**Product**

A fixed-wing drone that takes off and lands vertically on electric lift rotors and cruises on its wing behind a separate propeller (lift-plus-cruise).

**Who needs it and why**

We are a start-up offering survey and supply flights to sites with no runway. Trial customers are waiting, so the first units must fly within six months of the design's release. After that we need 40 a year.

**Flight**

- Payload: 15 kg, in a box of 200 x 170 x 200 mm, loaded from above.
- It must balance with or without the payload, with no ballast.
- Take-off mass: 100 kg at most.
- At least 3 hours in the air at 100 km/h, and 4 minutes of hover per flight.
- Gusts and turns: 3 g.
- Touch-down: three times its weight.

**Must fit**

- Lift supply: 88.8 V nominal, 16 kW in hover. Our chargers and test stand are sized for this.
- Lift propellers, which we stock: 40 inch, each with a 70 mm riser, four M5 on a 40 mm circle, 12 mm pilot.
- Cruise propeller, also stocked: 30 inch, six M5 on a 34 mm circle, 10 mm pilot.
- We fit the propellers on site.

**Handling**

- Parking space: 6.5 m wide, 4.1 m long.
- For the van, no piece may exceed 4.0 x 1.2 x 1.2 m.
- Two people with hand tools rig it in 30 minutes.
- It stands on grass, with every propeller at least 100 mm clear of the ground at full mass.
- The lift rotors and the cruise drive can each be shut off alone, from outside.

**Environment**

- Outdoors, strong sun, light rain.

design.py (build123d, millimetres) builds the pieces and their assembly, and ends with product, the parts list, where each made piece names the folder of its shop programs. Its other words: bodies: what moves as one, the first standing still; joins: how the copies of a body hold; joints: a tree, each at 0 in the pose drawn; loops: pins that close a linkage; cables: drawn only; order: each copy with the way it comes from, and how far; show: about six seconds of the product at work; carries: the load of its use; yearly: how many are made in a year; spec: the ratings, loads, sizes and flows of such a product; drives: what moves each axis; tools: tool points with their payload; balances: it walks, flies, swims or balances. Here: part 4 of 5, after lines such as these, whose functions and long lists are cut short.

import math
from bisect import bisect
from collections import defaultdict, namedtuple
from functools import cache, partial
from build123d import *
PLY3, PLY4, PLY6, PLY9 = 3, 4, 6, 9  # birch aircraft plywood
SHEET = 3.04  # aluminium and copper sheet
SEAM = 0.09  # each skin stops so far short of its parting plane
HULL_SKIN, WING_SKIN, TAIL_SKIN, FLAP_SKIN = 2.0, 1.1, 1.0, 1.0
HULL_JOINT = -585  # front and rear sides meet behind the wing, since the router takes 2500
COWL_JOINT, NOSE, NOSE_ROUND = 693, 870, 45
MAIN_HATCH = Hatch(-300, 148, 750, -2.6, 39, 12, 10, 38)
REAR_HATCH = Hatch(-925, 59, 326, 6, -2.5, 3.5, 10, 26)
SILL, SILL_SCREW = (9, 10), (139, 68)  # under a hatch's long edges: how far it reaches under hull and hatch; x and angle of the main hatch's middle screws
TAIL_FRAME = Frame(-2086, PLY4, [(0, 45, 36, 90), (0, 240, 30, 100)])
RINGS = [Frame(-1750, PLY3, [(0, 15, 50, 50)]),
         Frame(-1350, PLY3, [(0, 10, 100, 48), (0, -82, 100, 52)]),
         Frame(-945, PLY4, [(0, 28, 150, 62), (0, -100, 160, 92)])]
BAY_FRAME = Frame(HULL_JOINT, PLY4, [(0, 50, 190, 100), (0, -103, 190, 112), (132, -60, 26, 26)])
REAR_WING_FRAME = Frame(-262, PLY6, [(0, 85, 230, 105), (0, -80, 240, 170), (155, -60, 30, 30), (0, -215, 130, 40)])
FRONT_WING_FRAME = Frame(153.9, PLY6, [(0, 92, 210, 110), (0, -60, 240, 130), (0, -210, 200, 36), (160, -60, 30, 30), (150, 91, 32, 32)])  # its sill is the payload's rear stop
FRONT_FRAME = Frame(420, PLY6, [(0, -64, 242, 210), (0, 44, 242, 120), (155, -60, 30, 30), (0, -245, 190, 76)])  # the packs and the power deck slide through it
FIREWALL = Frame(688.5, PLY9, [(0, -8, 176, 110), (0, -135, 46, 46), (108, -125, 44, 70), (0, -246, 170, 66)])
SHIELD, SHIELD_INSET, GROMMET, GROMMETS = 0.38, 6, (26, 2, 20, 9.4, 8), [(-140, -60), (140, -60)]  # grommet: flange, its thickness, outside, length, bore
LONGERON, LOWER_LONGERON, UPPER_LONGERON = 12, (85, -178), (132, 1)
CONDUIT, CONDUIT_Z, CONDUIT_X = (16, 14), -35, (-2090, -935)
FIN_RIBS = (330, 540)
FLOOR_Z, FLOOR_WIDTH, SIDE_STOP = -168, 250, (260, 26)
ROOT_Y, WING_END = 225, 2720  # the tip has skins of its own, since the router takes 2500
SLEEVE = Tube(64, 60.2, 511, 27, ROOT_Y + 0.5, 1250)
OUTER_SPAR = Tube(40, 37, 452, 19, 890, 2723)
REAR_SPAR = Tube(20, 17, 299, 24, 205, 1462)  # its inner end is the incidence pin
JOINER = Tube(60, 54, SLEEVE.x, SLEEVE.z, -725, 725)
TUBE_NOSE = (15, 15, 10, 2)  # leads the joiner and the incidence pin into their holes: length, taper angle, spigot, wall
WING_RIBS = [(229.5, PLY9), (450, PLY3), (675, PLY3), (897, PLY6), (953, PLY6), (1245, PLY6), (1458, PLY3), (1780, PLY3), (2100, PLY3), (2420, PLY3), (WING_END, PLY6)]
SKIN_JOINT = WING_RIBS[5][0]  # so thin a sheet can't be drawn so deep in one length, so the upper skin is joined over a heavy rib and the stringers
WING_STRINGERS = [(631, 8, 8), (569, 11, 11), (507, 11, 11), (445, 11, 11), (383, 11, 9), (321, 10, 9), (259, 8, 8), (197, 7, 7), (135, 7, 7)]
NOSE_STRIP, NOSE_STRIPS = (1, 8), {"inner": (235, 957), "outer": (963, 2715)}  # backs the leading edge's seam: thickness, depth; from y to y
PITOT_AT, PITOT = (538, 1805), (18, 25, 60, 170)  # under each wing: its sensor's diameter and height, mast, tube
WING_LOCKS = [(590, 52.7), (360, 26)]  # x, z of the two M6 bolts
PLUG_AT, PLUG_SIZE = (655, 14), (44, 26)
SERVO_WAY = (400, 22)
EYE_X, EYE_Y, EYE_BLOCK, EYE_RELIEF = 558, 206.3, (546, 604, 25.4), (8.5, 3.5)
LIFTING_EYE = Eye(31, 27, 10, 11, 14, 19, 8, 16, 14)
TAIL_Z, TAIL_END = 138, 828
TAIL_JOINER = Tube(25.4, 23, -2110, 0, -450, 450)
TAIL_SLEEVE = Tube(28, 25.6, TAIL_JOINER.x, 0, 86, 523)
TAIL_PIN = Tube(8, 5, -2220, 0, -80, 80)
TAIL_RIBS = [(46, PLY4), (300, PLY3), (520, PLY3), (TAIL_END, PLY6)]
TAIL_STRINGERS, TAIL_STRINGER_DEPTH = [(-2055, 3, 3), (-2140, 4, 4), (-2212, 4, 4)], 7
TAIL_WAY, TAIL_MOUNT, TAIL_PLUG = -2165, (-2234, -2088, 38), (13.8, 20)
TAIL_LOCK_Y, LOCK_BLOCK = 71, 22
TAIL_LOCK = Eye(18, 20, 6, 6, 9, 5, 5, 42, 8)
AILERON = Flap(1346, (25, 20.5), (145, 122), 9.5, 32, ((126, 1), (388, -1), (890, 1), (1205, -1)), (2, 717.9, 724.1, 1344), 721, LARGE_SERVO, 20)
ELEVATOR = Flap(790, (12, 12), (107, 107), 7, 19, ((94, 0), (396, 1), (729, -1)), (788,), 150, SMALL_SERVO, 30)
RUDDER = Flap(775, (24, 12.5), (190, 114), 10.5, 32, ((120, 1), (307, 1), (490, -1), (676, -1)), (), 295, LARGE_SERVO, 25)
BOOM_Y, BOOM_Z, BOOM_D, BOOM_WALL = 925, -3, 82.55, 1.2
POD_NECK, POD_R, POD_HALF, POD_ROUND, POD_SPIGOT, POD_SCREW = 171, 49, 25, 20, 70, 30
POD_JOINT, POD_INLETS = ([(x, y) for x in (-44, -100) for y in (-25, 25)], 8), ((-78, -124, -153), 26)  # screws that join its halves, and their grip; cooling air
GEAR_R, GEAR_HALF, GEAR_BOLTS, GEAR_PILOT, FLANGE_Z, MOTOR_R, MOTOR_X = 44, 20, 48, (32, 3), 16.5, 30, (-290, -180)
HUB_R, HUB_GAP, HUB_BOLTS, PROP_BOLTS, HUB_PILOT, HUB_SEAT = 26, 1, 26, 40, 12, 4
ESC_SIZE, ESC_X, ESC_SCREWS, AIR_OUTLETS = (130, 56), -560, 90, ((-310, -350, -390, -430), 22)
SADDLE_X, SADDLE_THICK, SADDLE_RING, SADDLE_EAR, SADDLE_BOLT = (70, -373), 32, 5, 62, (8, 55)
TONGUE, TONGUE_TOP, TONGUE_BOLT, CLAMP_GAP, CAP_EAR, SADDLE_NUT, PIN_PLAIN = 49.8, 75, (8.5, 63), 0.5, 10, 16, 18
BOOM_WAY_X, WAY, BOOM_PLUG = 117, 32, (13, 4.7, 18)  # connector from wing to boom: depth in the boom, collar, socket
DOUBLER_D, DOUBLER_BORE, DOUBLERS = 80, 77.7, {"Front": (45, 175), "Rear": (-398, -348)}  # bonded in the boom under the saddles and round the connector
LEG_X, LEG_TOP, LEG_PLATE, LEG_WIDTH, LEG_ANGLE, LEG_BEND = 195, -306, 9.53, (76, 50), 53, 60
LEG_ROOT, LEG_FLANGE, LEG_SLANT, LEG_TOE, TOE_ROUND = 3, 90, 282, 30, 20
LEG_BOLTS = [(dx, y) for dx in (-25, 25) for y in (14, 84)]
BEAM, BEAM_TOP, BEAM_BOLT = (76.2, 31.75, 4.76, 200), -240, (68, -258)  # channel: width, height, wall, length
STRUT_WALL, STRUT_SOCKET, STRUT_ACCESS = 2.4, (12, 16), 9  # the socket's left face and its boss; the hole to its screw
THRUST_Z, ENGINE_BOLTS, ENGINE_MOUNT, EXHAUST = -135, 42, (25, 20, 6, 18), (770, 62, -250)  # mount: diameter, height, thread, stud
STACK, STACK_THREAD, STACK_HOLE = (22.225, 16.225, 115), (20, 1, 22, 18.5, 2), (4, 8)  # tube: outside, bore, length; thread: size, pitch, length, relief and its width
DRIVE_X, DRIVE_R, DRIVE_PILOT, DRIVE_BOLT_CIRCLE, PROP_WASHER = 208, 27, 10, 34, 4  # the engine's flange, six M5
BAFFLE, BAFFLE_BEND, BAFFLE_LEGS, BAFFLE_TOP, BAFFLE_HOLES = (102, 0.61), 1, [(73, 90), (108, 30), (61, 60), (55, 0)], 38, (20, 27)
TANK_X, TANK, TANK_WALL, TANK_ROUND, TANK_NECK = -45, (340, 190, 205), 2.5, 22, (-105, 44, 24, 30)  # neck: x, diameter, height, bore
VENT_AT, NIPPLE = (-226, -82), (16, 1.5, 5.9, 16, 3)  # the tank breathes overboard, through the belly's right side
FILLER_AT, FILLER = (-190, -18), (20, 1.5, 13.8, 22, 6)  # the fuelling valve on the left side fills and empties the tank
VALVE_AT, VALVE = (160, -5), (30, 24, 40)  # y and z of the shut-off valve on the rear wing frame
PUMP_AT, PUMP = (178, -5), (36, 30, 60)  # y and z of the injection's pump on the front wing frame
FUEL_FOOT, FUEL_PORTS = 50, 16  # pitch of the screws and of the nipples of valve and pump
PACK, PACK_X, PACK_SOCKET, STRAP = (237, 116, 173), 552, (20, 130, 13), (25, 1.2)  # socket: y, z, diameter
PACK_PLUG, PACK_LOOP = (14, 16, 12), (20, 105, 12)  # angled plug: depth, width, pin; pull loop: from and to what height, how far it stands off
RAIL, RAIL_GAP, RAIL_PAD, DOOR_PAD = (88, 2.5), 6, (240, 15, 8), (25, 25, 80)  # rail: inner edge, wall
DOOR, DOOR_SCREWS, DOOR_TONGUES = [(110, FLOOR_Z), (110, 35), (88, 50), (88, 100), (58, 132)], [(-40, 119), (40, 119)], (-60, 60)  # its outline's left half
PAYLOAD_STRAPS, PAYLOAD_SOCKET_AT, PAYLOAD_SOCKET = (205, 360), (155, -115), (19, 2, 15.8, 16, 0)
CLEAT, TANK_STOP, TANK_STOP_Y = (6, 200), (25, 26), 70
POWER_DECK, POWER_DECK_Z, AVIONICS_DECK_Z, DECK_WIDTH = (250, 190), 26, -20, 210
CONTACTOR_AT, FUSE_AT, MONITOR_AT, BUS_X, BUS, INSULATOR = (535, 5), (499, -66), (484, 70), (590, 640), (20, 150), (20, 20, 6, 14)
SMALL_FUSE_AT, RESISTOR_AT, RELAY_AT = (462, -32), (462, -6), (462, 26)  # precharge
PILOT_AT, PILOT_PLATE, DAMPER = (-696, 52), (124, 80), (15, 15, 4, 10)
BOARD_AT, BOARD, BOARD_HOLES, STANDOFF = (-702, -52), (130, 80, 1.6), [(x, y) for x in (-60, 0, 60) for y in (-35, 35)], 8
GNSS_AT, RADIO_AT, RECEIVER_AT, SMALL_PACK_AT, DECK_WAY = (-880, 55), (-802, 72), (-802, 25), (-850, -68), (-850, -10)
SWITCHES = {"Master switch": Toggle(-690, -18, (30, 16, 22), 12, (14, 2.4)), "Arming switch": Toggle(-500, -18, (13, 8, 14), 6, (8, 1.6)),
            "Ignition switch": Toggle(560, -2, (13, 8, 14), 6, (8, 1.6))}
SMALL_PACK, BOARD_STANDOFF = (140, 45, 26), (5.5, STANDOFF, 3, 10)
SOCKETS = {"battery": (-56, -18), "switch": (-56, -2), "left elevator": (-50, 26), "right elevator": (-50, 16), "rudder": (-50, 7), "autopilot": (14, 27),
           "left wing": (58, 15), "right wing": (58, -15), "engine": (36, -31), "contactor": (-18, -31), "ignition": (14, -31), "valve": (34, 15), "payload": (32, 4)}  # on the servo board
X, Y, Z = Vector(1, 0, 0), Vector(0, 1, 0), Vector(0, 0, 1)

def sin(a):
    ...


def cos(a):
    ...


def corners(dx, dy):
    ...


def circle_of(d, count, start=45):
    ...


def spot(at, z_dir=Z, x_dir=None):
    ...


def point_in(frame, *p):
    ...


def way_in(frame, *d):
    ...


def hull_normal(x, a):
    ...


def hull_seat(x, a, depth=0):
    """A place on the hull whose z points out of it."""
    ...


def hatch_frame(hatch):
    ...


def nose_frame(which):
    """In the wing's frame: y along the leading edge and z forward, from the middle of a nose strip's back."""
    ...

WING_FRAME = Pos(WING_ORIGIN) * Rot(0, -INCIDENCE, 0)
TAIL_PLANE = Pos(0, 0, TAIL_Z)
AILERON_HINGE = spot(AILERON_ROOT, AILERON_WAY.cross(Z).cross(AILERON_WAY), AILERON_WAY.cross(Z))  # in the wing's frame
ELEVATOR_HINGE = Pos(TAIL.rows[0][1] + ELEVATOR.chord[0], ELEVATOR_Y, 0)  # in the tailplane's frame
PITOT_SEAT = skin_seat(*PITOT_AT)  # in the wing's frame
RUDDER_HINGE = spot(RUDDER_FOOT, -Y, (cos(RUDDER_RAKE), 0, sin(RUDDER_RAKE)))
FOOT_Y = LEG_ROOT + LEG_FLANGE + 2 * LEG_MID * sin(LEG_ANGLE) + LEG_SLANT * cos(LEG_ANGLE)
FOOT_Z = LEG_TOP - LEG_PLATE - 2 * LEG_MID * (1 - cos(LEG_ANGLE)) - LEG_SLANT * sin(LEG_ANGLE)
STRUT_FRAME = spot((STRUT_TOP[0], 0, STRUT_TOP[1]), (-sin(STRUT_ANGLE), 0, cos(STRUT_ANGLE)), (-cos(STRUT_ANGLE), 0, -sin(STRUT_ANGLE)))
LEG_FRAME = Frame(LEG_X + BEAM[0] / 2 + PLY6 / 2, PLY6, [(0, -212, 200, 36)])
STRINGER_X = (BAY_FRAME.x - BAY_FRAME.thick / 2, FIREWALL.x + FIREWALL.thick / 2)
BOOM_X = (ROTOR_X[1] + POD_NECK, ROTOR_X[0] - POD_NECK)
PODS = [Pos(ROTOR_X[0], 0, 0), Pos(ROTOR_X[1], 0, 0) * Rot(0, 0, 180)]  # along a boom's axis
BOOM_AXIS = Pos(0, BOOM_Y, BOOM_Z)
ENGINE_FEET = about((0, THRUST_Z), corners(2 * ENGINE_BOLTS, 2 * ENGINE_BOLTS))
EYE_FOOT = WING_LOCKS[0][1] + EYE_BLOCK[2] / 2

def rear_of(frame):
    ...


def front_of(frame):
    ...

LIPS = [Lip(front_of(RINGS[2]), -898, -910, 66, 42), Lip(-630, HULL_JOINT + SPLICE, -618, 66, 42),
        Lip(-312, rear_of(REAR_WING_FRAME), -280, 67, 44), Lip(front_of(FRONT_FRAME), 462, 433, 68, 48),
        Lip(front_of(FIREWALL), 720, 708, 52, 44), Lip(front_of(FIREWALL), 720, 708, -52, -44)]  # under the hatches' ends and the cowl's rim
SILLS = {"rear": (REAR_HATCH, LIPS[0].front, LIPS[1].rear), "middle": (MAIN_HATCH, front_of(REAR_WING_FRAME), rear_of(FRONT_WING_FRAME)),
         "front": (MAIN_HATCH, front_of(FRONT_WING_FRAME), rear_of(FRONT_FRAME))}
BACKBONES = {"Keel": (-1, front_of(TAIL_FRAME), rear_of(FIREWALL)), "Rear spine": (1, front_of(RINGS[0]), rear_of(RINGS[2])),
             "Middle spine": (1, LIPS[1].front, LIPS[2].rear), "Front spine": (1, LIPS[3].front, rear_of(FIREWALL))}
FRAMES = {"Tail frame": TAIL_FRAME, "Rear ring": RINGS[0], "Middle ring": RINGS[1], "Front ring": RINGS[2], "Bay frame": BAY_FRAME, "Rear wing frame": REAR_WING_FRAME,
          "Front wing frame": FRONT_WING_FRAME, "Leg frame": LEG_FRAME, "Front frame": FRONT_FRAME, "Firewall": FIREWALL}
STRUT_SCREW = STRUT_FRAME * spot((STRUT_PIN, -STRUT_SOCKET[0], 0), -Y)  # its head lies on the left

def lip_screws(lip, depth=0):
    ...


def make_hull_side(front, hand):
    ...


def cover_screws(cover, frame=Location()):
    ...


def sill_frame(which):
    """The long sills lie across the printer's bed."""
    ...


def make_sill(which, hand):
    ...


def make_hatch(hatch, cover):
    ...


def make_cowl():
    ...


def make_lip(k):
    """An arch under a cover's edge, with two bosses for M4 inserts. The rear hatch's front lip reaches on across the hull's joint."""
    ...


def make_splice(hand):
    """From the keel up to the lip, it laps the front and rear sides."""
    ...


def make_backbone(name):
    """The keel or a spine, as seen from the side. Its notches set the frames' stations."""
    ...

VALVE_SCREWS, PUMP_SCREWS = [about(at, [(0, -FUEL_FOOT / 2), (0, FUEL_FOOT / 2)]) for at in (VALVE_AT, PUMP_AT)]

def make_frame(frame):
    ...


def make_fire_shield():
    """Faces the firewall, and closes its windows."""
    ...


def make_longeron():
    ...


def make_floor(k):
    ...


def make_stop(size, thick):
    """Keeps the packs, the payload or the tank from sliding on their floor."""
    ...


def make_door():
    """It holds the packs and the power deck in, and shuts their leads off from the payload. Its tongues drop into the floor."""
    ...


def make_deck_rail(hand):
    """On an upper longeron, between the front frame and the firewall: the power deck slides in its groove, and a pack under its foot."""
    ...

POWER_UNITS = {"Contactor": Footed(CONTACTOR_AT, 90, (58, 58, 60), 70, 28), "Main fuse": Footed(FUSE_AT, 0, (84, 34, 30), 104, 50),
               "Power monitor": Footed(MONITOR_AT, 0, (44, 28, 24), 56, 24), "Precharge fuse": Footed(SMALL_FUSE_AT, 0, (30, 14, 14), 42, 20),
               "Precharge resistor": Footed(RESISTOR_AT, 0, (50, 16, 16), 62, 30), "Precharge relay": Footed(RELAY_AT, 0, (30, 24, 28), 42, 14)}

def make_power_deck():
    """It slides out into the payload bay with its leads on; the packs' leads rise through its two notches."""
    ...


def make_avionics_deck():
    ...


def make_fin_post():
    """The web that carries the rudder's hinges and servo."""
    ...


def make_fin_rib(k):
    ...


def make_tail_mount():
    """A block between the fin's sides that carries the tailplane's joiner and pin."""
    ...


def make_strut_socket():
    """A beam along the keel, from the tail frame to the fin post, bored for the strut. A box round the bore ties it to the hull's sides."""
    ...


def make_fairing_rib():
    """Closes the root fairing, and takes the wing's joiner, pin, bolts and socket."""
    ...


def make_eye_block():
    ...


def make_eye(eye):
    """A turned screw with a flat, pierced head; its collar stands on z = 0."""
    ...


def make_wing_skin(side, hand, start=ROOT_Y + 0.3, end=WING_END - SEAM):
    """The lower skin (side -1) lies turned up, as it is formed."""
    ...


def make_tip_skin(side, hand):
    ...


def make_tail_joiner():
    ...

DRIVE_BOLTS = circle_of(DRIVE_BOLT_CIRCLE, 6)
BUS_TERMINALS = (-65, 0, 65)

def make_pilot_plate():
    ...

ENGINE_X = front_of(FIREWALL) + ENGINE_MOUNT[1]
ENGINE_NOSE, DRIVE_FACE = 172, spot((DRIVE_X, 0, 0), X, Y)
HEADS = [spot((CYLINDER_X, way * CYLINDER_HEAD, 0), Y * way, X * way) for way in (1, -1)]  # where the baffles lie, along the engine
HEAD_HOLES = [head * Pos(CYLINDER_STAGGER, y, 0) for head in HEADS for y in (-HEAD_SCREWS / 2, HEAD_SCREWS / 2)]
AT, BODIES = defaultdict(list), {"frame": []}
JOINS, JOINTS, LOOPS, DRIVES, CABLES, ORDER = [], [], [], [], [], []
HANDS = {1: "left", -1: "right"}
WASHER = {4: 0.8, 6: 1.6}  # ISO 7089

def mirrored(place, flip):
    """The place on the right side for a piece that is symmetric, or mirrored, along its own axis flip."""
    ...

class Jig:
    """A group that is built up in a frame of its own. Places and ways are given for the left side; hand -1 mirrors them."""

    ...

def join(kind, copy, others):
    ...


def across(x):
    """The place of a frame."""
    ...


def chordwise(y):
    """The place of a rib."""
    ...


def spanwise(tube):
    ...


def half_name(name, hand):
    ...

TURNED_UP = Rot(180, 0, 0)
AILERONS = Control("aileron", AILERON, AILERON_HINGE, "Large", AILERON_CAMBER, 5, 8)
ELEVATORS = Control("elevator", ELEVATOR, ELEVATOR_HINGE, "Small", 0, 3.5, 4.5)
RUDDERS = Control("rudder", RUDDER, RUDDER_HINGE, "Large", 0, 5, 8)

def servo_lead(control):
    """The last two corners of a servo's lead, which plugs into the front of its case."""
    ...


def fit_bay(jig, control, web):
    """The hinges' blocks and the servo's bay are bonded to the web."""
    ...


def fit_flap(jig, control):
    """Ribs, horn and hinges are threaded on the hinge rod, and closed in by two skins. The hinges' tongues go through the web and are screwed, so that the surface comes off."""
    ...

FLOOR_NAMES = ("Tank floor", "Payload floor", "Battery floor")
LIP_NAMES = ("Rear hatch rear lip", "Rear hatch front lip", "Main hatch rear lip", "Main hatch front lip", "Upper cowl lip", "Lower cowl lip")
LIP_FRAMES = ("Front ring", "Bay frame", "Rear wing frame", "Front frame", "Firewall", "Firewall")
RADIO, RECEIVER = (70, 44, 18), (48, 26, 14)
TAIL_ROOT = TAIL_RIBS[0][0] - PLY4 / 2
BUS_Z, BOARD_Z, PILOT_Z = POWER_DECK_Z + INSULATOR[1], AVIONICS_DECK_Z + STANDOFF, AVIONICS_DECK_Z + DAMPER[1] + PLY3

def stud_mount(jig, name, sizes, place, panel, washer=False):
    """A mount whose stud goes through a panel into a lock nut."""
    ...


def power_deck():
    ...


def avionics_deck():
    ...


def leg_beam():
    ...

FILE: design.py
def fuselage_frame(craft):
    """The frames are threaded on the longerons and the conduit, from the middle to both ends; the keel's notches set and clock them."""
    def frame(name, way, travel, held):
        return craft.put(name, across(FRAMES[name].x), way, travel, glue=held)

    craft.put("Rear wing frame", across(REAR_WING_FRAME.x))
    rails = [craft.put("Longeron", Pos(sum(STRINGER_X) / 2, way * y, z), X, 1000, glue="Rear wing frame-1") for y, z in (LOWER_LONGERON, UPPER_LONGERON) for way in (1, -1)]
    frame("Front wing frame", X, 560, rails)
    craft.mount(leg_beam(), X, 560)
    frame("Leg frame", X, 480, rails[:2])
    for x, way in ((rear_of(FRONT_WING_FRAME), -X), (front_of(LEG_FRAME), X)):
        for y in (-BEAM_BOLT[0], BEAM_BOLT[0]):
            craft.bolt("Cap screw M6x22", spot((x, y, BEAM_BOLT[1]), way), 6, PLY6 + BEAM[2], True)
    frame("Front frame", X, 310, rails)
    frame("Firewall", X, 40, rails)
    for k, hand in enumerate(HANDS):
        side, guide = craft.side(hand), Jig("deck rail", hand=hand)
        rail = guide.put(half_name("deck rail", hand), Location(), glue=[rails[2 + k], "Front frame-1", "Firewall-1"])
        guide.put("Rail pad", Pos(PACK_X, RAIL[0] + RAIL_PAD[1] / 2 + 4, FLOOR_Z + PACK[2] + RAIL_GAP - RAIL_PAD[2] / 2), -Z, 15, glue=rail)
        side.mount(guide, Z, 150)
    for y, z in DOOR_SCREWS:
        craft.drive("Door nut", spot((front_of(FRONT_FRAME), y, z), X), 15, press="Front frame-1")
    craft.drive("Payload socket", spot((front_of(FRONT_WING_FRAME), *PAYLOAD_SOCKET_AT), X), 25, glue="Front wing frame-1")
    craft.drive("Fuel valve", spot((front_of(REAR_WING_FRAME), *VALVE_AT), X, Z), 60)
    for y, z in VALVE_SCREWS:
        craft.bolt("Cap screw M4x16", spot((front_of(REAR_WING_FRAME) + 3, y, z), X), 4, 3 + PLY6)
    craft.drive("Fuel pump", spot((rear_of(FRONT_WING_FRAME), *PUMP_AT), -X, Z), 60)
    for y, z in PUMP_SCREWS:
        craft.bolt("Cap screw M4x16", spot((rear_of(FRONT_WING_FRAME) - 3, y, z), -X), 4, 3 + PLY6)
    craft.put("Fire shield", across(front_of(FIREWALL) + SHIELD / 2), X, 20, glue="Firewall-1")
    for y, z in GROMMETS:
        craft.drive("Grommet", spot((front_of(FIREWALL) + SHIELD, y, z), X), 20, press="Firewall-1")
    for y, z in ENGINE_FEET:
        stud_mount(craft, "Engine mount", ENGINE_MOUNT, spot((front_of(FIREWALL), y, z), X), FIREWALL.thick, True)
    for name in FLOOR_NAMES:
        craft.put(name, Pos(0, 0, FLOOR_Z - PLY4 / 2), Y, 350, glue=rails[:2])
    craft.put("Cleat", Pos(PACK_X + (PACK[0] + CLEAT[0]) / 2, 0, FLOOR_Z + PLY4 / 2), Z, 30, glue="Battery floor-1")
    for name, x in (("Payload floor", rear_of(FRONT_FRAME) - SIDE_STOP[0] / 2), ("Battery floor", front_of(FRONT_FRAME) + SIDE_STOP[0] / 2)):
        for way in (-1, 1):
            craft.put("Side stop", Pos(x, 0, FLOOR_Z + SIDE_STOP[1] / 2) * chordwise(way * (FLOOR_WIDTH - PLY6) / 2), Z, 40, glue=[f"{name}-1", "Front frame-1"])
    for x, y in corners(TANK[0] + TANK_STOP[0] + 1, 2 * TANK_STOP_Y):
        craft.put("Tank stop", Pos(TANK_X + x, 0, FLOOR_Z + TANK_STOP[1] / 2) * chordwise(y), Z, 30, glue="Tank floor-1")
    frame("Bay frame", -X, 40, rails)
    craft.mount(avionics_deck(), -X, 40)
    join("glue", "Avionics deck-1", ["Bay frame-1", frame("Front ring", -X, 40, [])])
    conduit = craft.put("Conduit", spot((0, 0, CONDUIT_Z), X), -X, 40, glue="Front ring-1")
    for name in ("Middle ring", "Rear ring", "Tail frame"):
        frame(name, -X, FRAMES[name].x - CONDUIT_X[0] + 20, conduit)
    for name, lip, held in zip(LIP_NAMES, LIPS, LIP_FRAMES):
        arch = Jig(name.lower())
        body = arch.put(name, Location(), glue=f"{held}-1")
        for seat in lip_screws(lip, HULL_SKIN + 0.5):
            arch.drive("Insert M4x8", seat, 12, press=body)
        craft.mount(arch, Z if lip.reach > 0 else -Z, 100)
    ends = {"Middle spine": LIP_NAMES[1:3], "Front spine": LIP_NAMES[3:4]}
    for name, (way, rear, front) in BACKBONES.items():
        held = [n for n, f in FRAMES.items() if rear <= front_of(f) and rear_of(f) <= front]
        craft.put(name, Plane.XZ.location, Z * way, 40, glue=[f"{n}-1" for n in (*held, *ends.get(name, ()))])
    for hand in HANDS:
        craft.side(hand).put(half_name("hull splice", hand), Location(), Y, 60, glue="Bay frame-1")
    for which, held in zip(SILLS, (LIP_NAMES[:2], ("Rear wing frame", "Front wing frame"), ("Front wing frame", "Front frame"))):
        for hand in HANDS:
            rail = Jig(f"{which} sill", hand=hand)
            body = rail.put(half_name(f"{which} sill", hand), sill_frame(which), glue=[f"{n}-1" for n in held])
            if which == "middle":
                rail.drive("Insert M4x8", hull_seat(*SILL_SCREW, HULL_SKIN + 0.5), 12, press=body)
            craft.side(hand).mount(rail, Z, 60)


def fuel_tank(craft):
    tank = craft.put("Tank", Pos(TANK_X, 0, FLOOR_Z), Z, 400)
    craft.drive("Tank stopper", Pos(TANK_X + TANK_NECK[0], 0, FLOOR_Z + TANK[2] + TANK_NECK[2]), TANK[2] + 40, press=tank)
    for x in (-40, 90):
        craft.tie("Bay strap", Pos(TANK_X + x, 0, 0), tank, "Tank floor-1")


def wing_seat(craft):
    for hand in HANDS:
        seat = Jig("wing seat", WING_FRAME, hand)
        rib = seat.put("Fairing rib", chordwise(ROOT_Y - PLY6 / 2), flip="z", glue=["Rear wing frame-1", "Front wing frame-1"])
        seat.put("Centre sleeve", spanwise(SLEEVE), Y, 60, glue=rib)
        seat.put("Eye block", Pos(0, EYE_Y, WING_LOCKS[0][1]), -Y, 20, glue=rib)
        seat.put("Wing socket", spot((PLUG_AT[0], ROOT_Y, PLUG_AT[1]), -Y, X), -Y, 30, glue=rib)
        craft.side(hand).mount(seat, Y, 60)


def fin_frame(craft):
    craft.put("Tail mount", TAIL_PLANE, -X, 40, glue="Tail frame-1")
    socket = Jig("tail strut")
    beam = socket.put("Strut socket", Location(), glue="Tail frame-1")
    socket.drive("Insert M4x8", STRUT_SCREW * Pos(0, 0, -sum(STRUT_SOCKET)) * TURNED_UP, 12, press=beam)
    socket.put("Tail strut", STRUT_FRAME, way_in(STRUT_FRAME, *X), 150)
    socket.drive("Cap screw M4x30", STRUT_SCREW, 32)
    craft.mount(socket, -X, 40)
    post = craft.put("Fin post", RUDDER_HINGE * spot((RUDDER.web + PLY4 / 2, 0, 0), X, Y), -X, 80, glue="Strut socket-1")
    for k, z in enumerate(FIN_RIBS):
        craft.put(f"Fin rib {k + 1}", Pos(0, 0, z), Y, 100, glue=[post, "Tail frame-1"][:2 - k])
    fit_bay(craft, RUDDERS, post)


def hull(craft):
    """The four sides close over the frame, and are bonded to it and to each other."""
    inside = {"rear": [f"{n}-1" for n in (*list(FRAMES)[:4], *LIP_NAMES[:2], "Keel", "Rear spine", "Fin post", "Fin rib 1", "Fin rib 2", "Tail mount", "Strut socket")],
              "front": [f"{n}-1" for n in (*list(FRAMES)[5:], *LIP_NAMES[1:4], "Keel", "Middle spine", "Front spine")]}
    for k, hand in enumerate(HANDS):
        for half in inside:
            other = [f"Left {half} side-1"][:k] + [half_name("rear side-1", hand), f"Fairing rib-{k + 1}"] * (half == "front")
            side = Jig(f"{half} side", hand=hand)
            sills = [half_name(f"{which} sill-1", hand) for which in SILLS if (which == "rear") == (half == "rear")]
            skin = side.put(half_name(f"{half} side", hand), Location(), glue=[*inside[half], half_name("hull splice-1", hand), *sills, *other])
            if hand > 0:
                for name, s in SWITCHES.items():
                    if (s.x > HULL_JOINT) == (half == "front"):
                        side.put(name, hull_seat(s.x, s.angle), -hull_normal(s.x, s.angle), 30)
                        side.drive("Master switch nut" if name == "Master switch" else "Switch nut", hull_seat(s.x, s.angle) * Pos(0, 0, 0.1 * (half == "rear")), 20)
                craft.mount(side, Y, 260)
            else:
                craft.side(hand).step([skin], Y, 260)
    join("glue", "Rudder servo bay-1", "Left rear side-1")
    craft.side(-1).drive("Vent nipple", hull_seat(*VENT_AT), 30, glue="Right front side-1")
    craft.drive("Fuelling valve", hull_seat(*FILLER_AT), 30, glue="Left front side-1")
    for hand in HANDS:
        craft.side(hand, TAIL_PLANE).put("Tail socket", spot((TAIL_WAY, TAIL_ROOT, 0), -Y), Y, 40, glue="Tail mount-1")
        craft.side(hand, WING_FRAME).drive("Lifting eye", Pos(EYE_X, EYE_Y, EYE_FOOT), 60)


def legs(craft):
    for hand in HANDS:
        side, leg = craft.side(hand), Jig("leg", hand=hand)
        for dx, y in LEG_BOLTS:
            side.put("Leg spacer", Pos(LEG_X + dx, y, LEG_TOP), -Z, 80)
        leg.put("Shoe", Pos(LEG_X, FOOT_Y + LEG_TOE / 2, FOOT_Z), -Z, 20, glue=leg.put("Leg", Pos(LEG_X, LEG_ROOT, LEG_TOP), flip="x"))
        side.mount(leg, -Z, 40)
        for dx, y in LEG_BOLTS:
            under = spot((LEG_X + dx, y, LEG_TOP - LEG_PLATE), -Z)
            side.drive("Washer M6", under, 10)
            side.drive("Cap screw M6x85", under * Pos(0, 0, WASHER[6]), 100)


def engine(craft):
    unit = [craft.copy("Engine", Pos(ENGINE_X, 0, THRUST_Z)), craft.copy("Crankshaft", Pos(ENGINE_X, 0, THRUST_Z), body="crankshaft")]
    craft.step(unit, X, 60)
    for y, z in ENGINE_FEET:
        craft.drive("Cap screw M6x16", spot((ENGINE_X + 6, y, z), X), 220)
    for head in HEADS:
        craft.drive("Baffle", Pos(ENGINE_X, 0, THRUST_Z) * head, 120)
    for hole in HEAD_HOLES:
        craft.drive("Button screw M5x8", Pos(ENGINE_X, 0, THRUST_Z) * hole * Pos(0, 0, BAFFLE[1]), 20)
    flange = craft.side(0, Pos(ENGINE_X, 0, THRUST_Z) * DRIVE_FACE)
    flange.drive("Propeller washer", Location(), 30, body="crankshaft")
    for x, y in DRIVE_BOLTS:
        flange.drive("Cap screw M5x12", Pos(x, y, PROP_WASHER), 20, body="crankshaft")
    craft.hinge("cruise propeller", "frame", "crankshaft", spot((NOSE, 0, THRUST_Z), X))
    DRIVES.append({"joint": "cruise propeller", "by": unit, "rated": 12, "peak": 14, "speed": 39000, "brake": False})


def batteries(craft):
    """The power deck and the packs go down through the main hatch into the payload bay, and slide forward through the frame; the door shuts behind them."""
    bay, rear = (front_of(FRONT_WING_FRAME) + rear_of(FRONT_FRAME)) / 2, PACK_X - PACK[0] / 2
    craft.mount(power_deck(), [X * (bay - rear_of(FRONT_FRAME) - POWER_DECK[0] / 2), Z * 250])
    for hand in HANDS:
        side = craft.side(hand)
        pack = side.put("Lift battery", Pos(PACK_X, PACK[1] / 2, FLOOR_Z), [X * (bay - PACK_X + PACK_LOOP[2] / 2), -Y * PACK[1] / 2, Z * 420])
        for way in (-1, 1):
            side.put("Pack plug", spot((rear, PACK[1] / 2 + way * PACK_SOCKET[0], FLOOR_Z + PACK_SOCKET[1]), -X), [-X * 60, Z * 300], press=pack)
    door = Jig("door")
    panel = door.put("Battery door", across(rear_of(FRONT_FRAME) - PLY6 / 2))
    for way in (-1, 1):
        door.put("Door pad", Pos(rear_of(FRONT_FRAME) + DOOR_PAD[0] / 2, way * (DOOR[0][0] - DOOR_PAD[1] / 2), FLOOR_Z + 60), X, 30, glue=panel)
    craft.mount(door, [Z * (PLY4 + 1), -X * 40, Z * 400])
    for y, z in DOOR_SCREWS:
        craft.put("Thumb screw", spot((rear_of(FRONT_FRAME) - PLY6, y, z), -X), [-X * 40, Z * 100])
    for x in PAYLOAD_STRAPS:
        craft.tie("Payload strap", Pos(x, 0, 0), "Payload floor-1", "Side stop-1", "Side stop-2")


def covers(craft):
    for name, hatch, lips in (("Rear hatch seal", REAR_HATCH, LIP_NAMES[:2]), ("Main hatch seal", MAIN_HATCH, LIP_NAMES[2:4])):
        craft.put(name, hatch_frame(hatch), Z, 100, glue=[f"{lip}-1" for lip in lips])
    for name, cover, place, way, travel in (("Rear hatch", "rear", hatch_frame(REAR_HATCH), Z, 60), ("Main hatch", "main", hatch_frame(MAIN_HATCH), Z, 100), ("Cowl", "cowl", Location(), X, 280)):
        craft.put(name, place, way_in(place, *way), travel)
        for seat in cover_screws(cover):
            craft.drive("Button screw M4x10", seat * Pos(0, 0, 0.03), 20)
    for hand in HANDS:
        craft.side(hand).put("Exhaust stack", Pos(EXHAUST[0], EXHAUST[1], EXHAUST[2] + STACK_THREAD[2]), -Z, 110)


# ---- Wings and booms

def lift_unit(hand, k):
    name = f"{('front', 'rear')[k]} rotor"
    pod = Jig(name, BOOM_AXIS * PODS[k], hand)
    pod.put("Pod", Location())
    unit = [pod.copy("Lift motor", Location()), pod.copy("Lift output", Location(), body=pod.name)]
    pod.step(unit, Z, 50)
    for x, y in circle_of(GEAR_BOLTS, 4):
        pod.drive("Button screw M5x12", spot((x, y, -POD_HALF), -Z), 25)
    pod.drive("Pod top", Location(), 50)
    for x, y in POD_JOINT[0]:
        pod.drive("Cap screw M4x16", spot((x, y, -POD_JOINT[1]), -Z), 45)
    pod.drive("Rotor hub", Pos(0, 0, FLANGE_Z), 20, body=pod.name)
    for x, y in circle_of(HUB_BOLTS, 4):
        pod.drive("Cap screw M4x12", Pos(x, y, FLANGE_Z + HUB_SEAT), 20, body=pod.name)
    pod.hinge(pod.name, "frame", pod.name, Pos(0, 0, FLANGE_Z), flip="y")  # all four axes point up
    DRIVES.append({"joint": pod.name, "by": unit, "rated": 13, "peak": 26, "speed": 22800, "brake": False})
    for angle in (-65, 0, 65):  # the phase leads lie in a coil, so that the pod can be drawn out far enough to unplug them
        pod.coil(7, "black", ESC_X + ESC_SIZE[0] / 2, MOTOR_X[0], 24, angle, 2)
    return pod


def boom(hand):
    tube = Jig("boom", BOOM_AXIS, hand)
    pipe = tube.put("Boom", Location())
    for (which, (rear, front)), way in zip(DOUBLERS.items(), (1, -1)):
        tube.put(f"{which} doubler", spot((rear, 0, 0), X, Z), X * way, (BOOM_X[1] - rear if way > 0 else front - BOOM_X[0]) + 20, glue=pipe)
    for k, pod in enumerate(PODS):
        end = tube.side(hand, pod)
        end.put("Speed controller", Pos(ESC_X, 0, 0), X, ESC_SIZE[0] - ESC_X - POD_NECK)
        for way in (-1, 1):
            end.drive("Button screw M4x10", spot((ESC_X + way * ESC_SCREWS / 2, 0, -BOOM_D / 2), -Z), 20)
        end.mount(lift_unit(hand, k), X, POD_SPIGOT + 60)
        for side in (1, -1):
            end.drive("Button screw M5x10", spot((-POD_NECK - POD_SCREW, 0, side * BOOM_D / 2), Z * side), 20)
    tube.drive("Boom plug", spot((BOOM_WAY_X, 0, BOOM_D / 2), Z, -Y), 30, glue=pipe)  # bedded in silicone, which is cut to free a controller's leads
    return tube


def wing(hand):
    """The ribs are threaded on the spar tubes, set by the stringers, laid in the lower skin, fitted out and closed by the upper skin."""
    panel = Jig("wing", WING_FRAME, hand)
    outer = panel.put("Outer spar", spanwise(OUTER_SPAR))
    ribs = {}
    for k in (*range(3, len(WING_RIBS)), 2, 1, 0):
        y = WING_RIBS[k][0]
        if k == 2:
            sleeve = panel.put("Wing sleeve", spanwise(SLEEVE), -Y, 400, glue=[ribs[j] for j in (3, 4, 5)])
            rear = panel.put("Rear spar", spanwise(REAR_SPAR), -Y, 600, glue=[ribs[j] for j in (3, 4, 5, 6)])
        way, travel, tubes = (Y, WING_END - y + 20, outer) if k > 2 else (-Y, y - REAR_SPAR.start + 20, [sleeve, rear])
        ribs[k] = panel.put(f"Wing rib {k + 1}", chordwise(y), way, travel, flip="z", glue=tubes)
    panel.put("Joiner stop", spot((SLEEVE.x, JOINER.end + TUBE_NOSE[0] + 0.5 + PLY6 / 2, SLEEVE.z), Y), -Y, 560, glue=sleeve)
    panel.drive("Pin nose", spot((REAR_SPAR.x, REAR_SPAR.start, REAR_SPAR.z), -Y), 20, glue=rear)
    for x, z in WING_LOCKS:
        panel.drive("Tee nut", spot((x, ROOT_Y + PLY9, z), Y), 15, press=ribs[0])
    panel.put("Wing plug", spot((PLUG_AT[0], ROOT_Y, PLUG_AT[1]), Y, X), Y, 30, glue=ribs[0])
    web = panel.put("Aileron web", AILERON_HINGE * spot((AILERON.web + PLY4 / 2, 0, 0), X, Y), -X, 60, flip="z", glue=[ribs[k] for k in range(7, len(WING_RIBS))])
    bay = fit_bay(panel, AILERONS, web)

    def stringers(word, side):
        return [panel.put(f"{word} stringer {k + 1}", across(row[0]), Z * side, 30, flip="z", glue=[ribs[j] for j in range(row[side])]) for k, row in enumerate(WING_STRINGERS)]

    lower = panel.put(half_name("lower wing skin", hand), TURNED_UP, -Z, 100, glue=[*ribs.values(), *stringers("Lower", -1), web, bay])
    strips = [panel.put(name, nose_frame(which), Z, 100, glue=lower) for which, name in zip(NOSE_STRIPS, ("Inner nose strip", half_name("nose strip", hand)))]
    under = panel.side(hand, WING_FRAME.inverse() * BOOM_AXIS)
    under.drive("Boom socket", spot((BOOM_WAY_X, 0, BOOM_D / 2 + BOOM_PLUG[1]), Z, -Y), 100, glue=[ribs[3], ribs[4]])
    saddles = []
    for x in SADDLE_X:
        saddles.append(under.put("Saddle", across(x), -Z, 100, flip="z"))
        for way in (-1, 1):
            under.bolt("Cap screw M6x75", spot((x + way * TONGUE_BOLT[0], WING_RIBS[4][0] + PLY6 / 2 - BOOM_Y, TONGUE_BOLT[1]), Y), 6, WING_RIBS[4][0] - WING_RIBS[3][0] + PLY6, True)
    crossing = [*stringers("Upper", 1), strips[1], lower]
    root = panel.put(half_name("upper root skin", hand), Location(), Z, 120, glue=[*(ribs[k] for k in range(6)), *crossing, strips[0]])
    upper = panel.put(half_name("upper wing skin", hand), Location(), Z, 120, glue=[*(ribs[k] for k in range(5, len(WING_RIBS))), *crossing, web, root])
    tip = panel.put(half_name("lower tip skin", hand), TURNED_UP, -Z, 60, glue=[ribs[len(WING_RIBS) - 1], lower])
    panel.put(half_name("upper tip skin", hand), Location(), Z, 60, glue=[ribs[len(WING_RIBS) - 1], upper, tip])
    panel.put("Airspeed probe", PITOT_SEAT, way_in(PITOT_SEAT, 0, 0, -1), 40, glue=lower)
    fit_flap(panel, AILERONS)
    return panel, saddles


def wings(craft):
    joiner = Jig("wing joiner", WING_FRAME)
    tube = joiner.put("Wing joiner", spanwise(JOINER))
    for way in (1, -1):
        joiner.drive("Joiner nose", spot((JOINER.x, way * JOINER.end, JOINER.z), Y * way), 20, glue=tube)
    craft.mount(joiner, Y, JOINER.end + ROOT_Y + 40)
    for k, hand in enumerate(HANDS):
        panel, saddles = wing(hand)
        root, under = craft.side(hand, WING_FRAME), craft.side(hand, BOOM_AXIS)
        root.mount(panel, Y, JOINER.end - ROOT_Y + 40)
        (x, z), inner = WING_LOCKS[1], ROOT_Y - PLY6
        through_hatch = [-Y * 160, Z * 250]
        root.put("Cap screw M6x45", spot((WING_LOCKS[0][0], inner - EYE_BLOCK[2], WING_LOCKS[0][1]), -Y), through_hatch)
        root.put("Washer M6", spot((x, inner, z), -Y), through_hatch)
        root.put("Cap screw M6x20", spot((x, inner - WASHER[6], z), -Y), through_hatch)
        under.mount(boom(hand), -Z, 100)
        for x, saddle in zip(SADDLE_X, saddles):
            join("clamp", f"Boom-{k + 1}", [saddle, under.put("Saddle cap", across(x) * Rot(0, 0, 180), -Z, 60, flip="z")])
            for dx, y in corners(2 * SADDLE_BOLT[0], 2 * SADDLE_BOLT[1]):
                under.drive("Cap screw M6x25", spot((x + dx, y, -CAP_EAR - CLAMP_GAP), -Z), 40)
        under.drive("Cap screw M6x40", Pos(SADDLE_X[1], 0, TONGUE_TOP), 80)


# ---- Tailplane

def tailplane(hand):
    panel = Jig("tailplane", TAIL_PLANE, hand)
    sleeve = panel.put("Tail sleeve", spanwise(TAIL_SLEEVE))
    ribs = [panel.put(f"Tail rib {k + 1}", chordwise(TAIL_RIBS[k][0]), Y, 260, flip="z", glue=sleeve) for k in (1, 2)]
    block = panel.put("Lock block", Pos(TAIL_JOINER.x, 0, 0), -Y, 30, flip="x", glue=sleeve)
    panel.drive("Insert M5x8", spot((TAIL_JOINER.x, TAIL_LOCK_Y, -LOCK_BLOCK), -Z), 15, press=block)
    ribs.append(panel.put("Tail rib 1", chordwise(TAIL_RIBS[0][0]), -Y, 30, flip="z", glue=block))
    web = panel.put("Elevator web", ELEVATOR_HINGE * spot((ELEVATOR.web + PLY4 / 2, 0, 0), X, Y), -X, 40, flip="z", glue=ribs)
    ribs.append(panel.put("Tail rib 4", chordwise(TAIL_END), Y, 30, flip="z", glue=web))
    panel.put("Tail plug", spot((TAIL_WAY, TAIL_ROOT, 0), Y), -Y, 30, glue=ribs[2])
    bay = fit_bay(panel, ELEVATORS, web)
    stringers = {side: [panel.put(f"Tail stringer {k + 1}", across(row[0]) * Rot(90 - 90 * side, 0, 0), Z * side, 30, flip="z", glue=ribs[:row[side]]) for k, row in enumerate(TAIL_STRINGERS)]
                 for side in (1, -1)}
    lower = panel.put(half_name("lower tail skin", hand), TURNED_UP, -Z, 70, glue=[*ribs, *stringers[-1], web, bay])
    upper = panel.put(half_name("upper tail skin", hand), Location(), Z, 70, glue=[*ribs, *stringers[1], web, lower])
    panel.put("Tail tip", Location(), Y, 30, flip="z", glue=[ribs[-1], upper, lower])
    fit_flap(panel, ELEVATORS)
    return panel


def tail(craft):
    fit_flap(craft, RUDDERS)
    craft.put("Tail joiner", TAIL_PLANE * Pos(TAIL_JOINER.x, 0, 0), Y, 520, glue="Tail mount-1")
    craft.put("Tail pin", TAIL_PLANE * spanwise(TAIL_PIN), Y, 140, glue="Tail mount-1")
    for hand in HANDS:
        root = craft.side(hand, TAIL_PLANE)
        root.mount(tailplane(hand), Y, TAIL_JOINER.end)
        root.drive("Tail lock", Pos(TAIL_JOINER.x, TAIL_LOCK_Y, LOCK_BLOCK), 60)


# ---- Leads

def on_board(name, rise=0):
    """The place of one of the servo board's sockets."""
    return Vector(BOARD_AT[0] + SOCKETS[name][0], BOARD_AT[1] + SOCKETS[name][1], BOARD_Z + BOARD[2] + rise)


def wing_leads(craft, hand):
    side, panel = craft.side(hand), craft.side(hand, WING_FRAME)
    inner, outer, (x, z) = ROOT_Y - PLY6 - 12, ROOT_Y + PLY9 + 12, PLUG_AT
    for bus, colour, rise in zip(BUS_X, ("red", "black"), (-5, 5)):
        socket = point_in(WING_FRAME, x + 8, inner, z + rise)
        top = Vector(bus, BUS_TERMINALS[2], BUS_Z + SHEET + 6)
        side.cable(8, colour, top, top + Vector(-14, 28, 8 + rise), (440, 106, 66 + rise), (390, 106, 66 + rise), (200, 150, socket.Z), (socket.X, 150, socket.Z), socket)
    socket, start = point_in(WING_FRAME, x - 12, inner, z), on_board(f"{HANDS[hand]} wing")
    start, over = Vector(start.X, hand * start.Y, start.Z), 42 + 8 * hand
    side.cable(5, "grey", start, (start.X, start.Y, over), (start.X, 132, over), (start.X, 132, -60), (-540, 132, -60), (-330, 155, -60), (socket.X, 155, -60), (socket.X, 155, socket.Z), socket)
    for pod, way in zip(PODS, (1, -1)):
        plug = point_in(BOOM_AXIS * pod, ESC_X - ESC_SIZE[0] / 2, 0, 0)
        for d, colour, dx, dy, low in ((7, "red", 4, -4, 14), (7, "black", 4, 4, 14), (3, "grey", 11, 0, 26)):
            start = point_in(WING_FRAME, x, outer, z) + Vector(way * dx, 0, dy)
            top = Vector(BOOM_WAY_X + way * dx, BOOM_Y + dy, start.Z)
            end = Vector(plug.X, top.Y, plug.Z - low)
            side.cable(d, colour, start, top, (top.X, top.Y, BOOM_Z + BOOM_D / 2 + sum(BOOM_PLUG[1:])), bend=23)
            side.cable(d, colour, (top.X, top.Y, BOOM_Z + BOOM_D / 2 - BOOM_PLUG[0]), (top.X, top.Y, end.Z), end, bend=23)
    front, case = servo_lead(AILERONS)
    sensor = point_in(PITOT_SEAT, 0, 0, PITOT[1])
    ends = {3.5: [(SERVO_WAY[0] - 2, 2130, SERVO_WAY[1]), front, case], 3: [(SERVO_WAY[0] + 2, sensor.Y, SERVO_WAY[1]), (425, sensor.Y, 47), (490, sensor.Y, 47), (sensor.X, sensor.Y, 35), sensor]}
    for (d, end), way in zip(ends.items(), (-1, 1)):  # to the aileron's servo and to the airspeed probe
        panel.cable(d, "grey", (x - 15 + 2 * way, outer, z), (x - 15 + 2 * way, outer + 30 + 2 * way, z), (570, 300 + 2 * way, -11), (470, 330 + 2 * way, -11), (SERVO_WAY[0] + 2 * way, 380, SERVO_WAY[1]), *end)


def tail_leads(craft):
    for k, (name, y, z) in enumerate((("left elevator", 2.3, -1.5), ("right elevator", -2.3, -1.5), ("rudder", 0, 2.6))):
        start, over = on_board(name), 14 + 5 * k
        down, run = Vector(DECK_WAY[0] + 12 - 8 * k, DECK_WAY[1] + 2 * y, 0), CONDUIT_Z + z
        way = [start, (start.X, start.Y, over), (DECK_WAY[0] + 50, down.Y, over), down + Z * over, down + Z * run, (CONDUIT_X[1] + 25, y, run)]
        if name == "rudder":
            craft.cable(3.5, "grey", *way, (TAIL_WAY + 20, y, run), (TAIL_WAY + 20, y, 215), *servo_lead(RUDDERS))
        else:
            hand = 1 if y > 0 else -1
            craft.cable(3.5, "grey", *way, (TAIL_WAY, y, run), (TAIL_WAY, y, TAIL_Z), (TAIL_WAY, hand * (TAIL_ROOT - TAIL_PLUG[1]), TAIL_Z))
            craft.side(hand, TAIL_PLANE).cable(3.5, "grey", (TAIL_WAY, TAIL_ROOT + TAIL_PLUG[1], 0), (TAIL_WAY, 130, 0), *servo_lead(ELEVATORS))


def terminal(name, way, beside=False):
    """The top of one of a unit's two studs, or the side of it that faces away from the unit's middle."""
    part = POWER_UNITS[name]
    reach = way * (part.studs / 2 + part.size[1] / 10 * beside)
    return Vector(part.at[0] + reach * cos(part.turn), part.at[1] + reach * sin(part.turn), POWER_DECK_Z + part.size[2] + (5 if beside else 10))


def power_leads(craft):
    lead, x, level = partial(craft.cable, bend=27), PACK_X - (PACK[0] + PACK_PLUG[0]) / 2, FLOOR_Z + PACK_SOCKET[1]
    inner, outer, half = PACK[1] / 2 - PACK_SOCKET[0], PACK[1] / 2 + PACK_SOCKET[0], PACK_PLUG[1] / 2
    plus, minus = [Vector(bus, 0, BUS_Z + SHEET + 6) for bus in BUS_X]
    lead(9, "blue", (x, half - inner, level), (x, inner - half, level))  # the two packs in series
    for colour, name, way in (("red", "Main fuse", -1), ("black", "Power monitor", 1)):
        end = terminal(name, -1, True)
        lead(9, colour, (x, way * outer, level + half), (x, way * outer, end.Z), end)
    start, end = terminal("Main fuse", 1), terminal("Contactor", -1, True)
    lead(9, "red", start, (start.X, start.Y, start.Z + 27.5), end + Z * 2.5)
    start = terminal("Contactor", 1) + Vector(5.8, 0, -5)
    lead(9, "red", start, (plus.X, 0, start.Z), plus)
    start = terminal("Power monitor", 1, True)
    lead(9, "black", start, start + X * 22, (570, 52, 78), (minus.X, 0, 88), minus)
    chain = [("Main fuse", -1), ("Precharge fuse", 1), ("Precharge fuse", -1), ("Precharge resistor", -1), ("Precharge resistor", 1), ("Precharge relay", -1), ("Precharge relay", 1), ("Contactor", 1)]
    for start, end in zip(*[[terminal(*stud) for stud in chain[k::2]] for k in (0, 1)]):  # precharge
        over = max(start.Z, end.Z) + 9
        craft.cable(2.5, "red", start, (start.X, start.Y, over), (end.X, end.Y, over), end)
    tap = Vector(MONITOR_AT[0], MONITOR_AT[1] - 14, POWER_DECK_Z + 18)
    craft.cable(2.5, "red", tap, tap - Y * 9, (560, 42, tap.Z + 2), (BUS_X[0] - BUS[0] / 2, 42, BUS_Z + SHEET / 2))  # the monitor's voltage tap
    for end in ((CONTACTOR_AT[0] - 29, 8, 36), (MONITOR_AT[0] - 10, MONITOR_AT[1] - 14, 36)):  # the control lead runs on from the relay
        start = Vector(RELAY_AT[0] + 15, 20, 42) if end[1] < RELAY_AT[1] else Vector(RELAY_AT[0] + 8, RELAY_AT[1] + 12, 36)
        craft.cable(3, "grey", start, end)


def switch_lead(name, dx=0):
    """The last two corners of a lead to a switch."""
    s = SWITCHES[name]
    return [point_in(hull_seat(s.x, s.angle), dx, 0, -HULL_SKIN - s.body[2] - lead) for lead in (14, 0)]

def trunk(socket, hand, over, dy, dz):
    """From the servo board along one side, through the frames' holes, to the tank's bay."""
    start = on_board(socket)
    start = Vector(start.X, hand * start.Y, start.Z)
    return [start, (start.X, start.Y, over), (start.X, 132 + dy, over), (start.X, 132 + dy, dz - 60), (-540, 132 + dy, dz - 60), (-330, 155 + dy, dz - 60), (-235, 155 + dy, dz - 60)]


def avionics_leads(craft):
    deck, pilot = AVIONICS_DECK_Z, Vector(*PILOT_AT, PILOT_Z + 8)
    start = on_board("autopilot")
    craft.cable(6, "grey", start, (start.X, start.Y, pilot.Z + 12), (start.X, pilot.Y - 40, pilot.Z + 12), (start.X, pilot.Y - 19, pilot.Z + 12))
    for end, dy in ((Vector(*RADIO_AT, deck + RADIO[2]), 12), (Vector(*RECEIVER_AT, deck + RECEIVER[2]), -14), (Vector(*GNSS_AT, deck + 17), 0)):
        start = pilot + Vector(-40, dy, 9)
        craft.cable(3, "black", start, start + Z * 14, (end.X, end.Y, start.Z + 14), end)
    cells, inlet = Vector(SMALL_PACK_AT[0] + SMALL_PACK[0] / 2 - 12, SMALL_PACK_AT[1], deck + SMALL_PACK[2]), on_board("battery")
    craft.cable(4.5, "black", cells - Y * 8, cells + Vector(0, -8, 16), inlet + Vector(0, -3.6, cells.Z + 16 - inlet.Z), inlet - Y * 3.6)
    for start, dx in ((cells + Y * 8, -7), (inlet + Y * 3.6, 7)):  # the master switch lies in the battery's plus lead
        ends, over = switch_lead("Master switch", dx), 52 + dx / 2
        craft.cable(4.5, "red", start, (start.X, start.Y, over), (-765 + dx, 112, over), (-765 + dx, 112, -45), (ends[0].X, 92, -62), *ends)
    for colour, dy in (("red", -1.25), ("black", 1.25)):
        start = on_board("switch") + Y * dy
        craft.cable(2, colour, start, (start.X, start.Y, deck + 48), (BAY_FRAME.x + 40 + 2 * dy, start.Y, deck + 48), *switch_lead("Arming switch", 2 * dy))
    right = craft.side(-1)
    right.cable(4.5, "grey", *trunk("engine", -1, 22, 0, -8), (100, 155, -68), (140, 160, -68), (330, 160, -68), (380, 155, -68), (560, 155, -68), (640, 140, -60), (715, 140, -60),
                (ENGINE_X + 30, 60, -70), (ENGINE_X + 60, 45, -75), (ENGINE_X + 60, 28, -75))
    right.cable(4, "grey", *trunk("contactor", -1, 6, 0, 8), (100, 155, -52), (140, 160, -52), (330, 160, -52), (385, 150, 0), (385, 140, 50), (400, 102, 54), (428, 100, 60), (428, 70, 76),
                (428, 0, 76), (428, -RELAY_AT[1], 45), (RELAY_AT[0] - 15, -RELAY_AT[1], 45))
    craft.cable(3, "grey", *trunk("ignition", 1, 36, -6, -6), (100, 150, -66), (140, 155, -67), (330, 155, -67), (380, 150, -67), (480, 150, -67), *switch_lead("Ignition switch"))
    craft.cable(3, "grey", *trunk("valve", 1, 41, 2, 7)[:-1], (-235, 157, -53), (-235, VALVE_AT[0], VALVE_AT[1] - VALVE[0] / 2))
    valve = Vector(front_of(REAR_WING_FRAME) + VALVE[2] - 8, VALVE_AT[0] + 6, VALVE_AT[1] - VALVE[0] / 2)
    pump = Vector(rear_of(FRONT_WING_FRAME) - PUMP[2] / 2, PUMP_AT[0] + 6, PUMP_AT[1] - PUMP[0] / 2)
    craft.cable(3, "grey", valve, valve - Z * 20, pump - Z * 20, pump)  # the valve's lead runs on to the pump
    socket = Vector(front_of(FRONT_WING_FRAME) - PAYLOAD_SOCKET[3], *PAYLOAD_SOCKET_AT)
    craft.cable(4, "grey", *trunk("payload", 1, 35, 3, -7), (-120, 160, -75), socket - X * 80, socket)


def fuel_leads(craft):
    top = Vector(TANK_X + TANK_NECK[0], 0, FLOOR_Z + TANK[2] + TANK_NECK[2] + 16)
    fill, feed, probe, vent = [top + Vector(x, y) for x, y in circle_of(16, 4, 0)]
    inlet, outlet = [Vector(front_of(REAR_WING_FRAME) + VALVE[2] + 10, *VALVE_AT) + Z * way * FUEL_PORTS / 2 for way in (1, -1)]
    suction, delivery = [Vector(rear_of(FRONT_WING_FRAME) - PUMP[2] - 10, *PUMP_AT) + Z * way * FUEL_PORTS / 2 for way in (1, -1)]
    craft.cable(6, "yellow", feed, feed + Z * 22, (feed.X, 100, feed.Z + 22), (feed.X, inlet.Y, 45), (feed.X, inlet.Y, inlet.Z), inlet)
    craft.cable(6, "yellow", outlet, outlet + X * 80, suction - X * 80, suction)
    # From the pump to the engine it is injection hose for 10 bar, with a clip at each end
    craft.cable(6, "yellow", delivery, delivery - X * 30, (delivery.X - 30, 164, -58), (330, 164, -58), (380, 158, -58), (560, 158, -58), (640, 140, -60), (715, 140, -60),
                (ENGINE_X + 30, 65, -70), (ENGINE_X + 60, 50, -75), (ENGINE_X + 60, 28, -75))
    valve = [point_in(hull_seat(*FILLER_AT), 0, 0, -FILLER[3] - lead) for lead in (50, 0)]
    craft.cable(6, "yellow", fill, fill + Z * 22, (fill.X, 112, fill.Z + 22), (valve[0].X + 20, 112, -30), *valve)
    nipple = [point_in(mirrored(hull_seat(*VENT_AT), "y"), 0, 0, -NIPPLE[3] - lead) for lead in (30, 0)]
    craft.cable(6, "yellow", vent, vent + Z * 30, (VENT_AT[0], -30, vent.Z + 30), (VENT_AT[0], -30, FLOOR_Z - 20), *nipple)
    end = Vector(PILOT_AT[0] + 35, PILOT_AT[1], PILOT_Z + 17)
    craft.cable(3, "black", probe, probe + Z * 14, (-330, 20, probe.Z + 14), (-540, end.Y, 80), (end.X, end.Y, 70), end)


def build():
    craft = Jig("craft")
    for stage in (fuselage_frame, fuel_tank, wing_seat, fin_frame, engine, hull, legs, tail, wings, batteries, covers, power_leads, tail_leads, avionics_leads, fuel_leads):
        stage(craft)
    for hand in HANDS:
        wing_leads(craft, hand)
    ORDER.extend(craft.steps)


build()


def copies(name, piece):
    return [place * piece for place in AT[name]]


if __name__ == "__main__":
    assembly = Compound(children=[
        *copies("Left front side", make_hull_side(True, 1)),  # Left front side
        *copies("Left rear side", make_hull_side(False, 1)),  # Left rear side
        *copies("Right front side", make_hull_side(True, -1)),  # Right front side
        *copies("Right rear side", make_hull_side(False, -1)),  # Right rear side
        *copies("Main hatch", make_hatch(MAIN_HATCH, "main")),  # Main hatch
        *copies("Rear hatch", make_hatch(REAR_HATCH, "rear")),  # Rear hatch
        *copies("Cowl", make_cowl()),  # Cowl
        *copies("Rear hatch rear lip", make_lip(0)),  # Rear hatch rear lip
        *copies("Rear hatch front lip", make_lip(1)),  # Rear hatch front lip
        *copies("Main hatch rear lip", make_lip(2)),  # Main hatch rear lip
        *copies("Main hatch front lip", make_lip(3)),  # Main hatch front lip
        *copies("Upper cowl lip", make_lip(4)),  # Upper cowl lip
        *copies("Lower cowl lip", make_lip(5)),  # Lower cowl lip
        *copies("Left hull splice", make_splice(1)),  # Left hull splice
        *copies("Right hull splice", make_splice(-1)),  # Right hull splice
        *copies("Left rear sill", make_sill("rear", 1)),  # Left rear sill
        *copies("Left middle sill", make_sill("middle", 1)),  # Left middle sill
        *copies("Left front sill", make_sill("front", 1)),  # Left front sill
        *copies("Right rear sill", make_sill("rear", -1)),  # Right rear sill
        *copies("Right middle sill", make_sill("middle", -1)),  # Right middle sill
        *copies("Right front sill", make_sill("front", -1)),  # Right front sill
        *copies("Keel", make_backbone("Keel")),  # Keel
        *copies("Rear spine", make_backbone("Rear spine")),  # Rear spine
        *copies("Middle spine", make_backbone("Middle spine")),  # Middle spine
        *copies("Front spine", make_backbone("Front spine")),  # Front spine
        *copies("Tail frame", make_frame(TAIL_FRAME)),  # Tail frame
        *copies("Rear ring", make_frame(RINGS[0])),  # Rear ring
        *copies("Middle ring", make_frame(RINGS[1])),  # Middle ring
        *copies("Front ring", make_frame(RINGS[2])),  # Front ring
        *copies("Bay frame", make_frame(BAY_FRAME)),  # Bay frame
        *copies("Rear wing frame", make_frame(REAR_WING_FRAME)),  # Rear wing frame
        *copies("Front wing frame", make_frame(FRONT_WING_FRAME)),  # Front wing frame
        *copies("Leg frame", make_frame(LEG_FRAME)),  # Leg frame
        *copies("Front frame", make_frame(FRONT_FRAME)),  # Front frame
        *copies("Firewall", make_frame(FIREWALL)),  # Firewall
        *copies("Fire shield", make_fire_shield()),  # Fire shield
        *copies("Cleat", make_stop(CLEAT, PLY4)),  # Cleat
        *copies("Tank stop", make_stop(TANK_STOP, PLY9)),  # Tank stop
        *copies("Side stop", make_stop(SIDE_STOP, PLY6)),  # Side stop
        *copies("Battery door", make_door()),  # Battery door
        *copies("Left deck rail", make_deck_rail(1)),  # Left deck rail
        *copies("Right deck rail", make_deck_rail(-1)),  # Right deck rail
        *copies("Longeron", make_longeron()),  # Longeron
        *copies("Tank floor", make_floor(0)),  # Tank floor
        *copies("Payload floor", make_floor(1)),  # Payload floor
        *copies("Battery floor", make_floor(2)),  # Battery floor
        *copies("Power deck", make_power_deck()),  # Power deck
        *copies("Avionics deck", make_avionics_deck()),  # Avionics deck
        *copies("Autopilot plate", make_pilot_plate()),  # Autopilot plate
        *copies("Fin post", make_fin_post()),  # Fin post
        *copies("Fin rib 1", make_fin_rib(0)),  # Fin rib 1
        *copies("Fin rib 2", make_fin_rib(1)),  # Fin rib 2
        *copies("Tail mount", make_tail_mount()),  # Tail mount
        *copies("Strut socket", make_strut_socket()),  # Strut socket
        *copies("Fairing rib", make_fairing_rib()),  # Fairing rib
        *copies("Eye block", make_eye_block()),  # Eye block
        *copies("Lifting eye", make_eye(LIFTING_EYE)),  # Lifting eye
        *copies("Tail lock", make_eye(TAIL_LOCK)),  # Tail lock
        *copies("Tail joiner", make_tail_joiner()),  # Tail joiner
        *copies("Left upper wing skin", make_wing_skin(1, 1, start=SKIN_JOINT + SEAM)),  # Left upper wing skin
        *copies("Left upper root skin", make_wing_skin(1, 1, end=SKIN_JOINT - SEAM)),  # Left upper root skin
        *copies("Left lower wing skin", make_wing_skin(-1, -1)),  # Left lower wing skin
        *copies("Left upper tip skin", make_tip_skin(1, 1)),  # Left upper tip skin
        *copies("Left lower tip skin", make_tip_skin(-1, -1)),  # Left lower tip skin
        *copies("Right upper wing skin", make_wing_skin(1, -1, start=SKIN_JOINT + SEAM)),  # Right upper wing skin
        *copies("Right upper root skin", make_wing_skin(1, -1, end=SKIN_JOINT - SEAM)),  # Right upper root skin
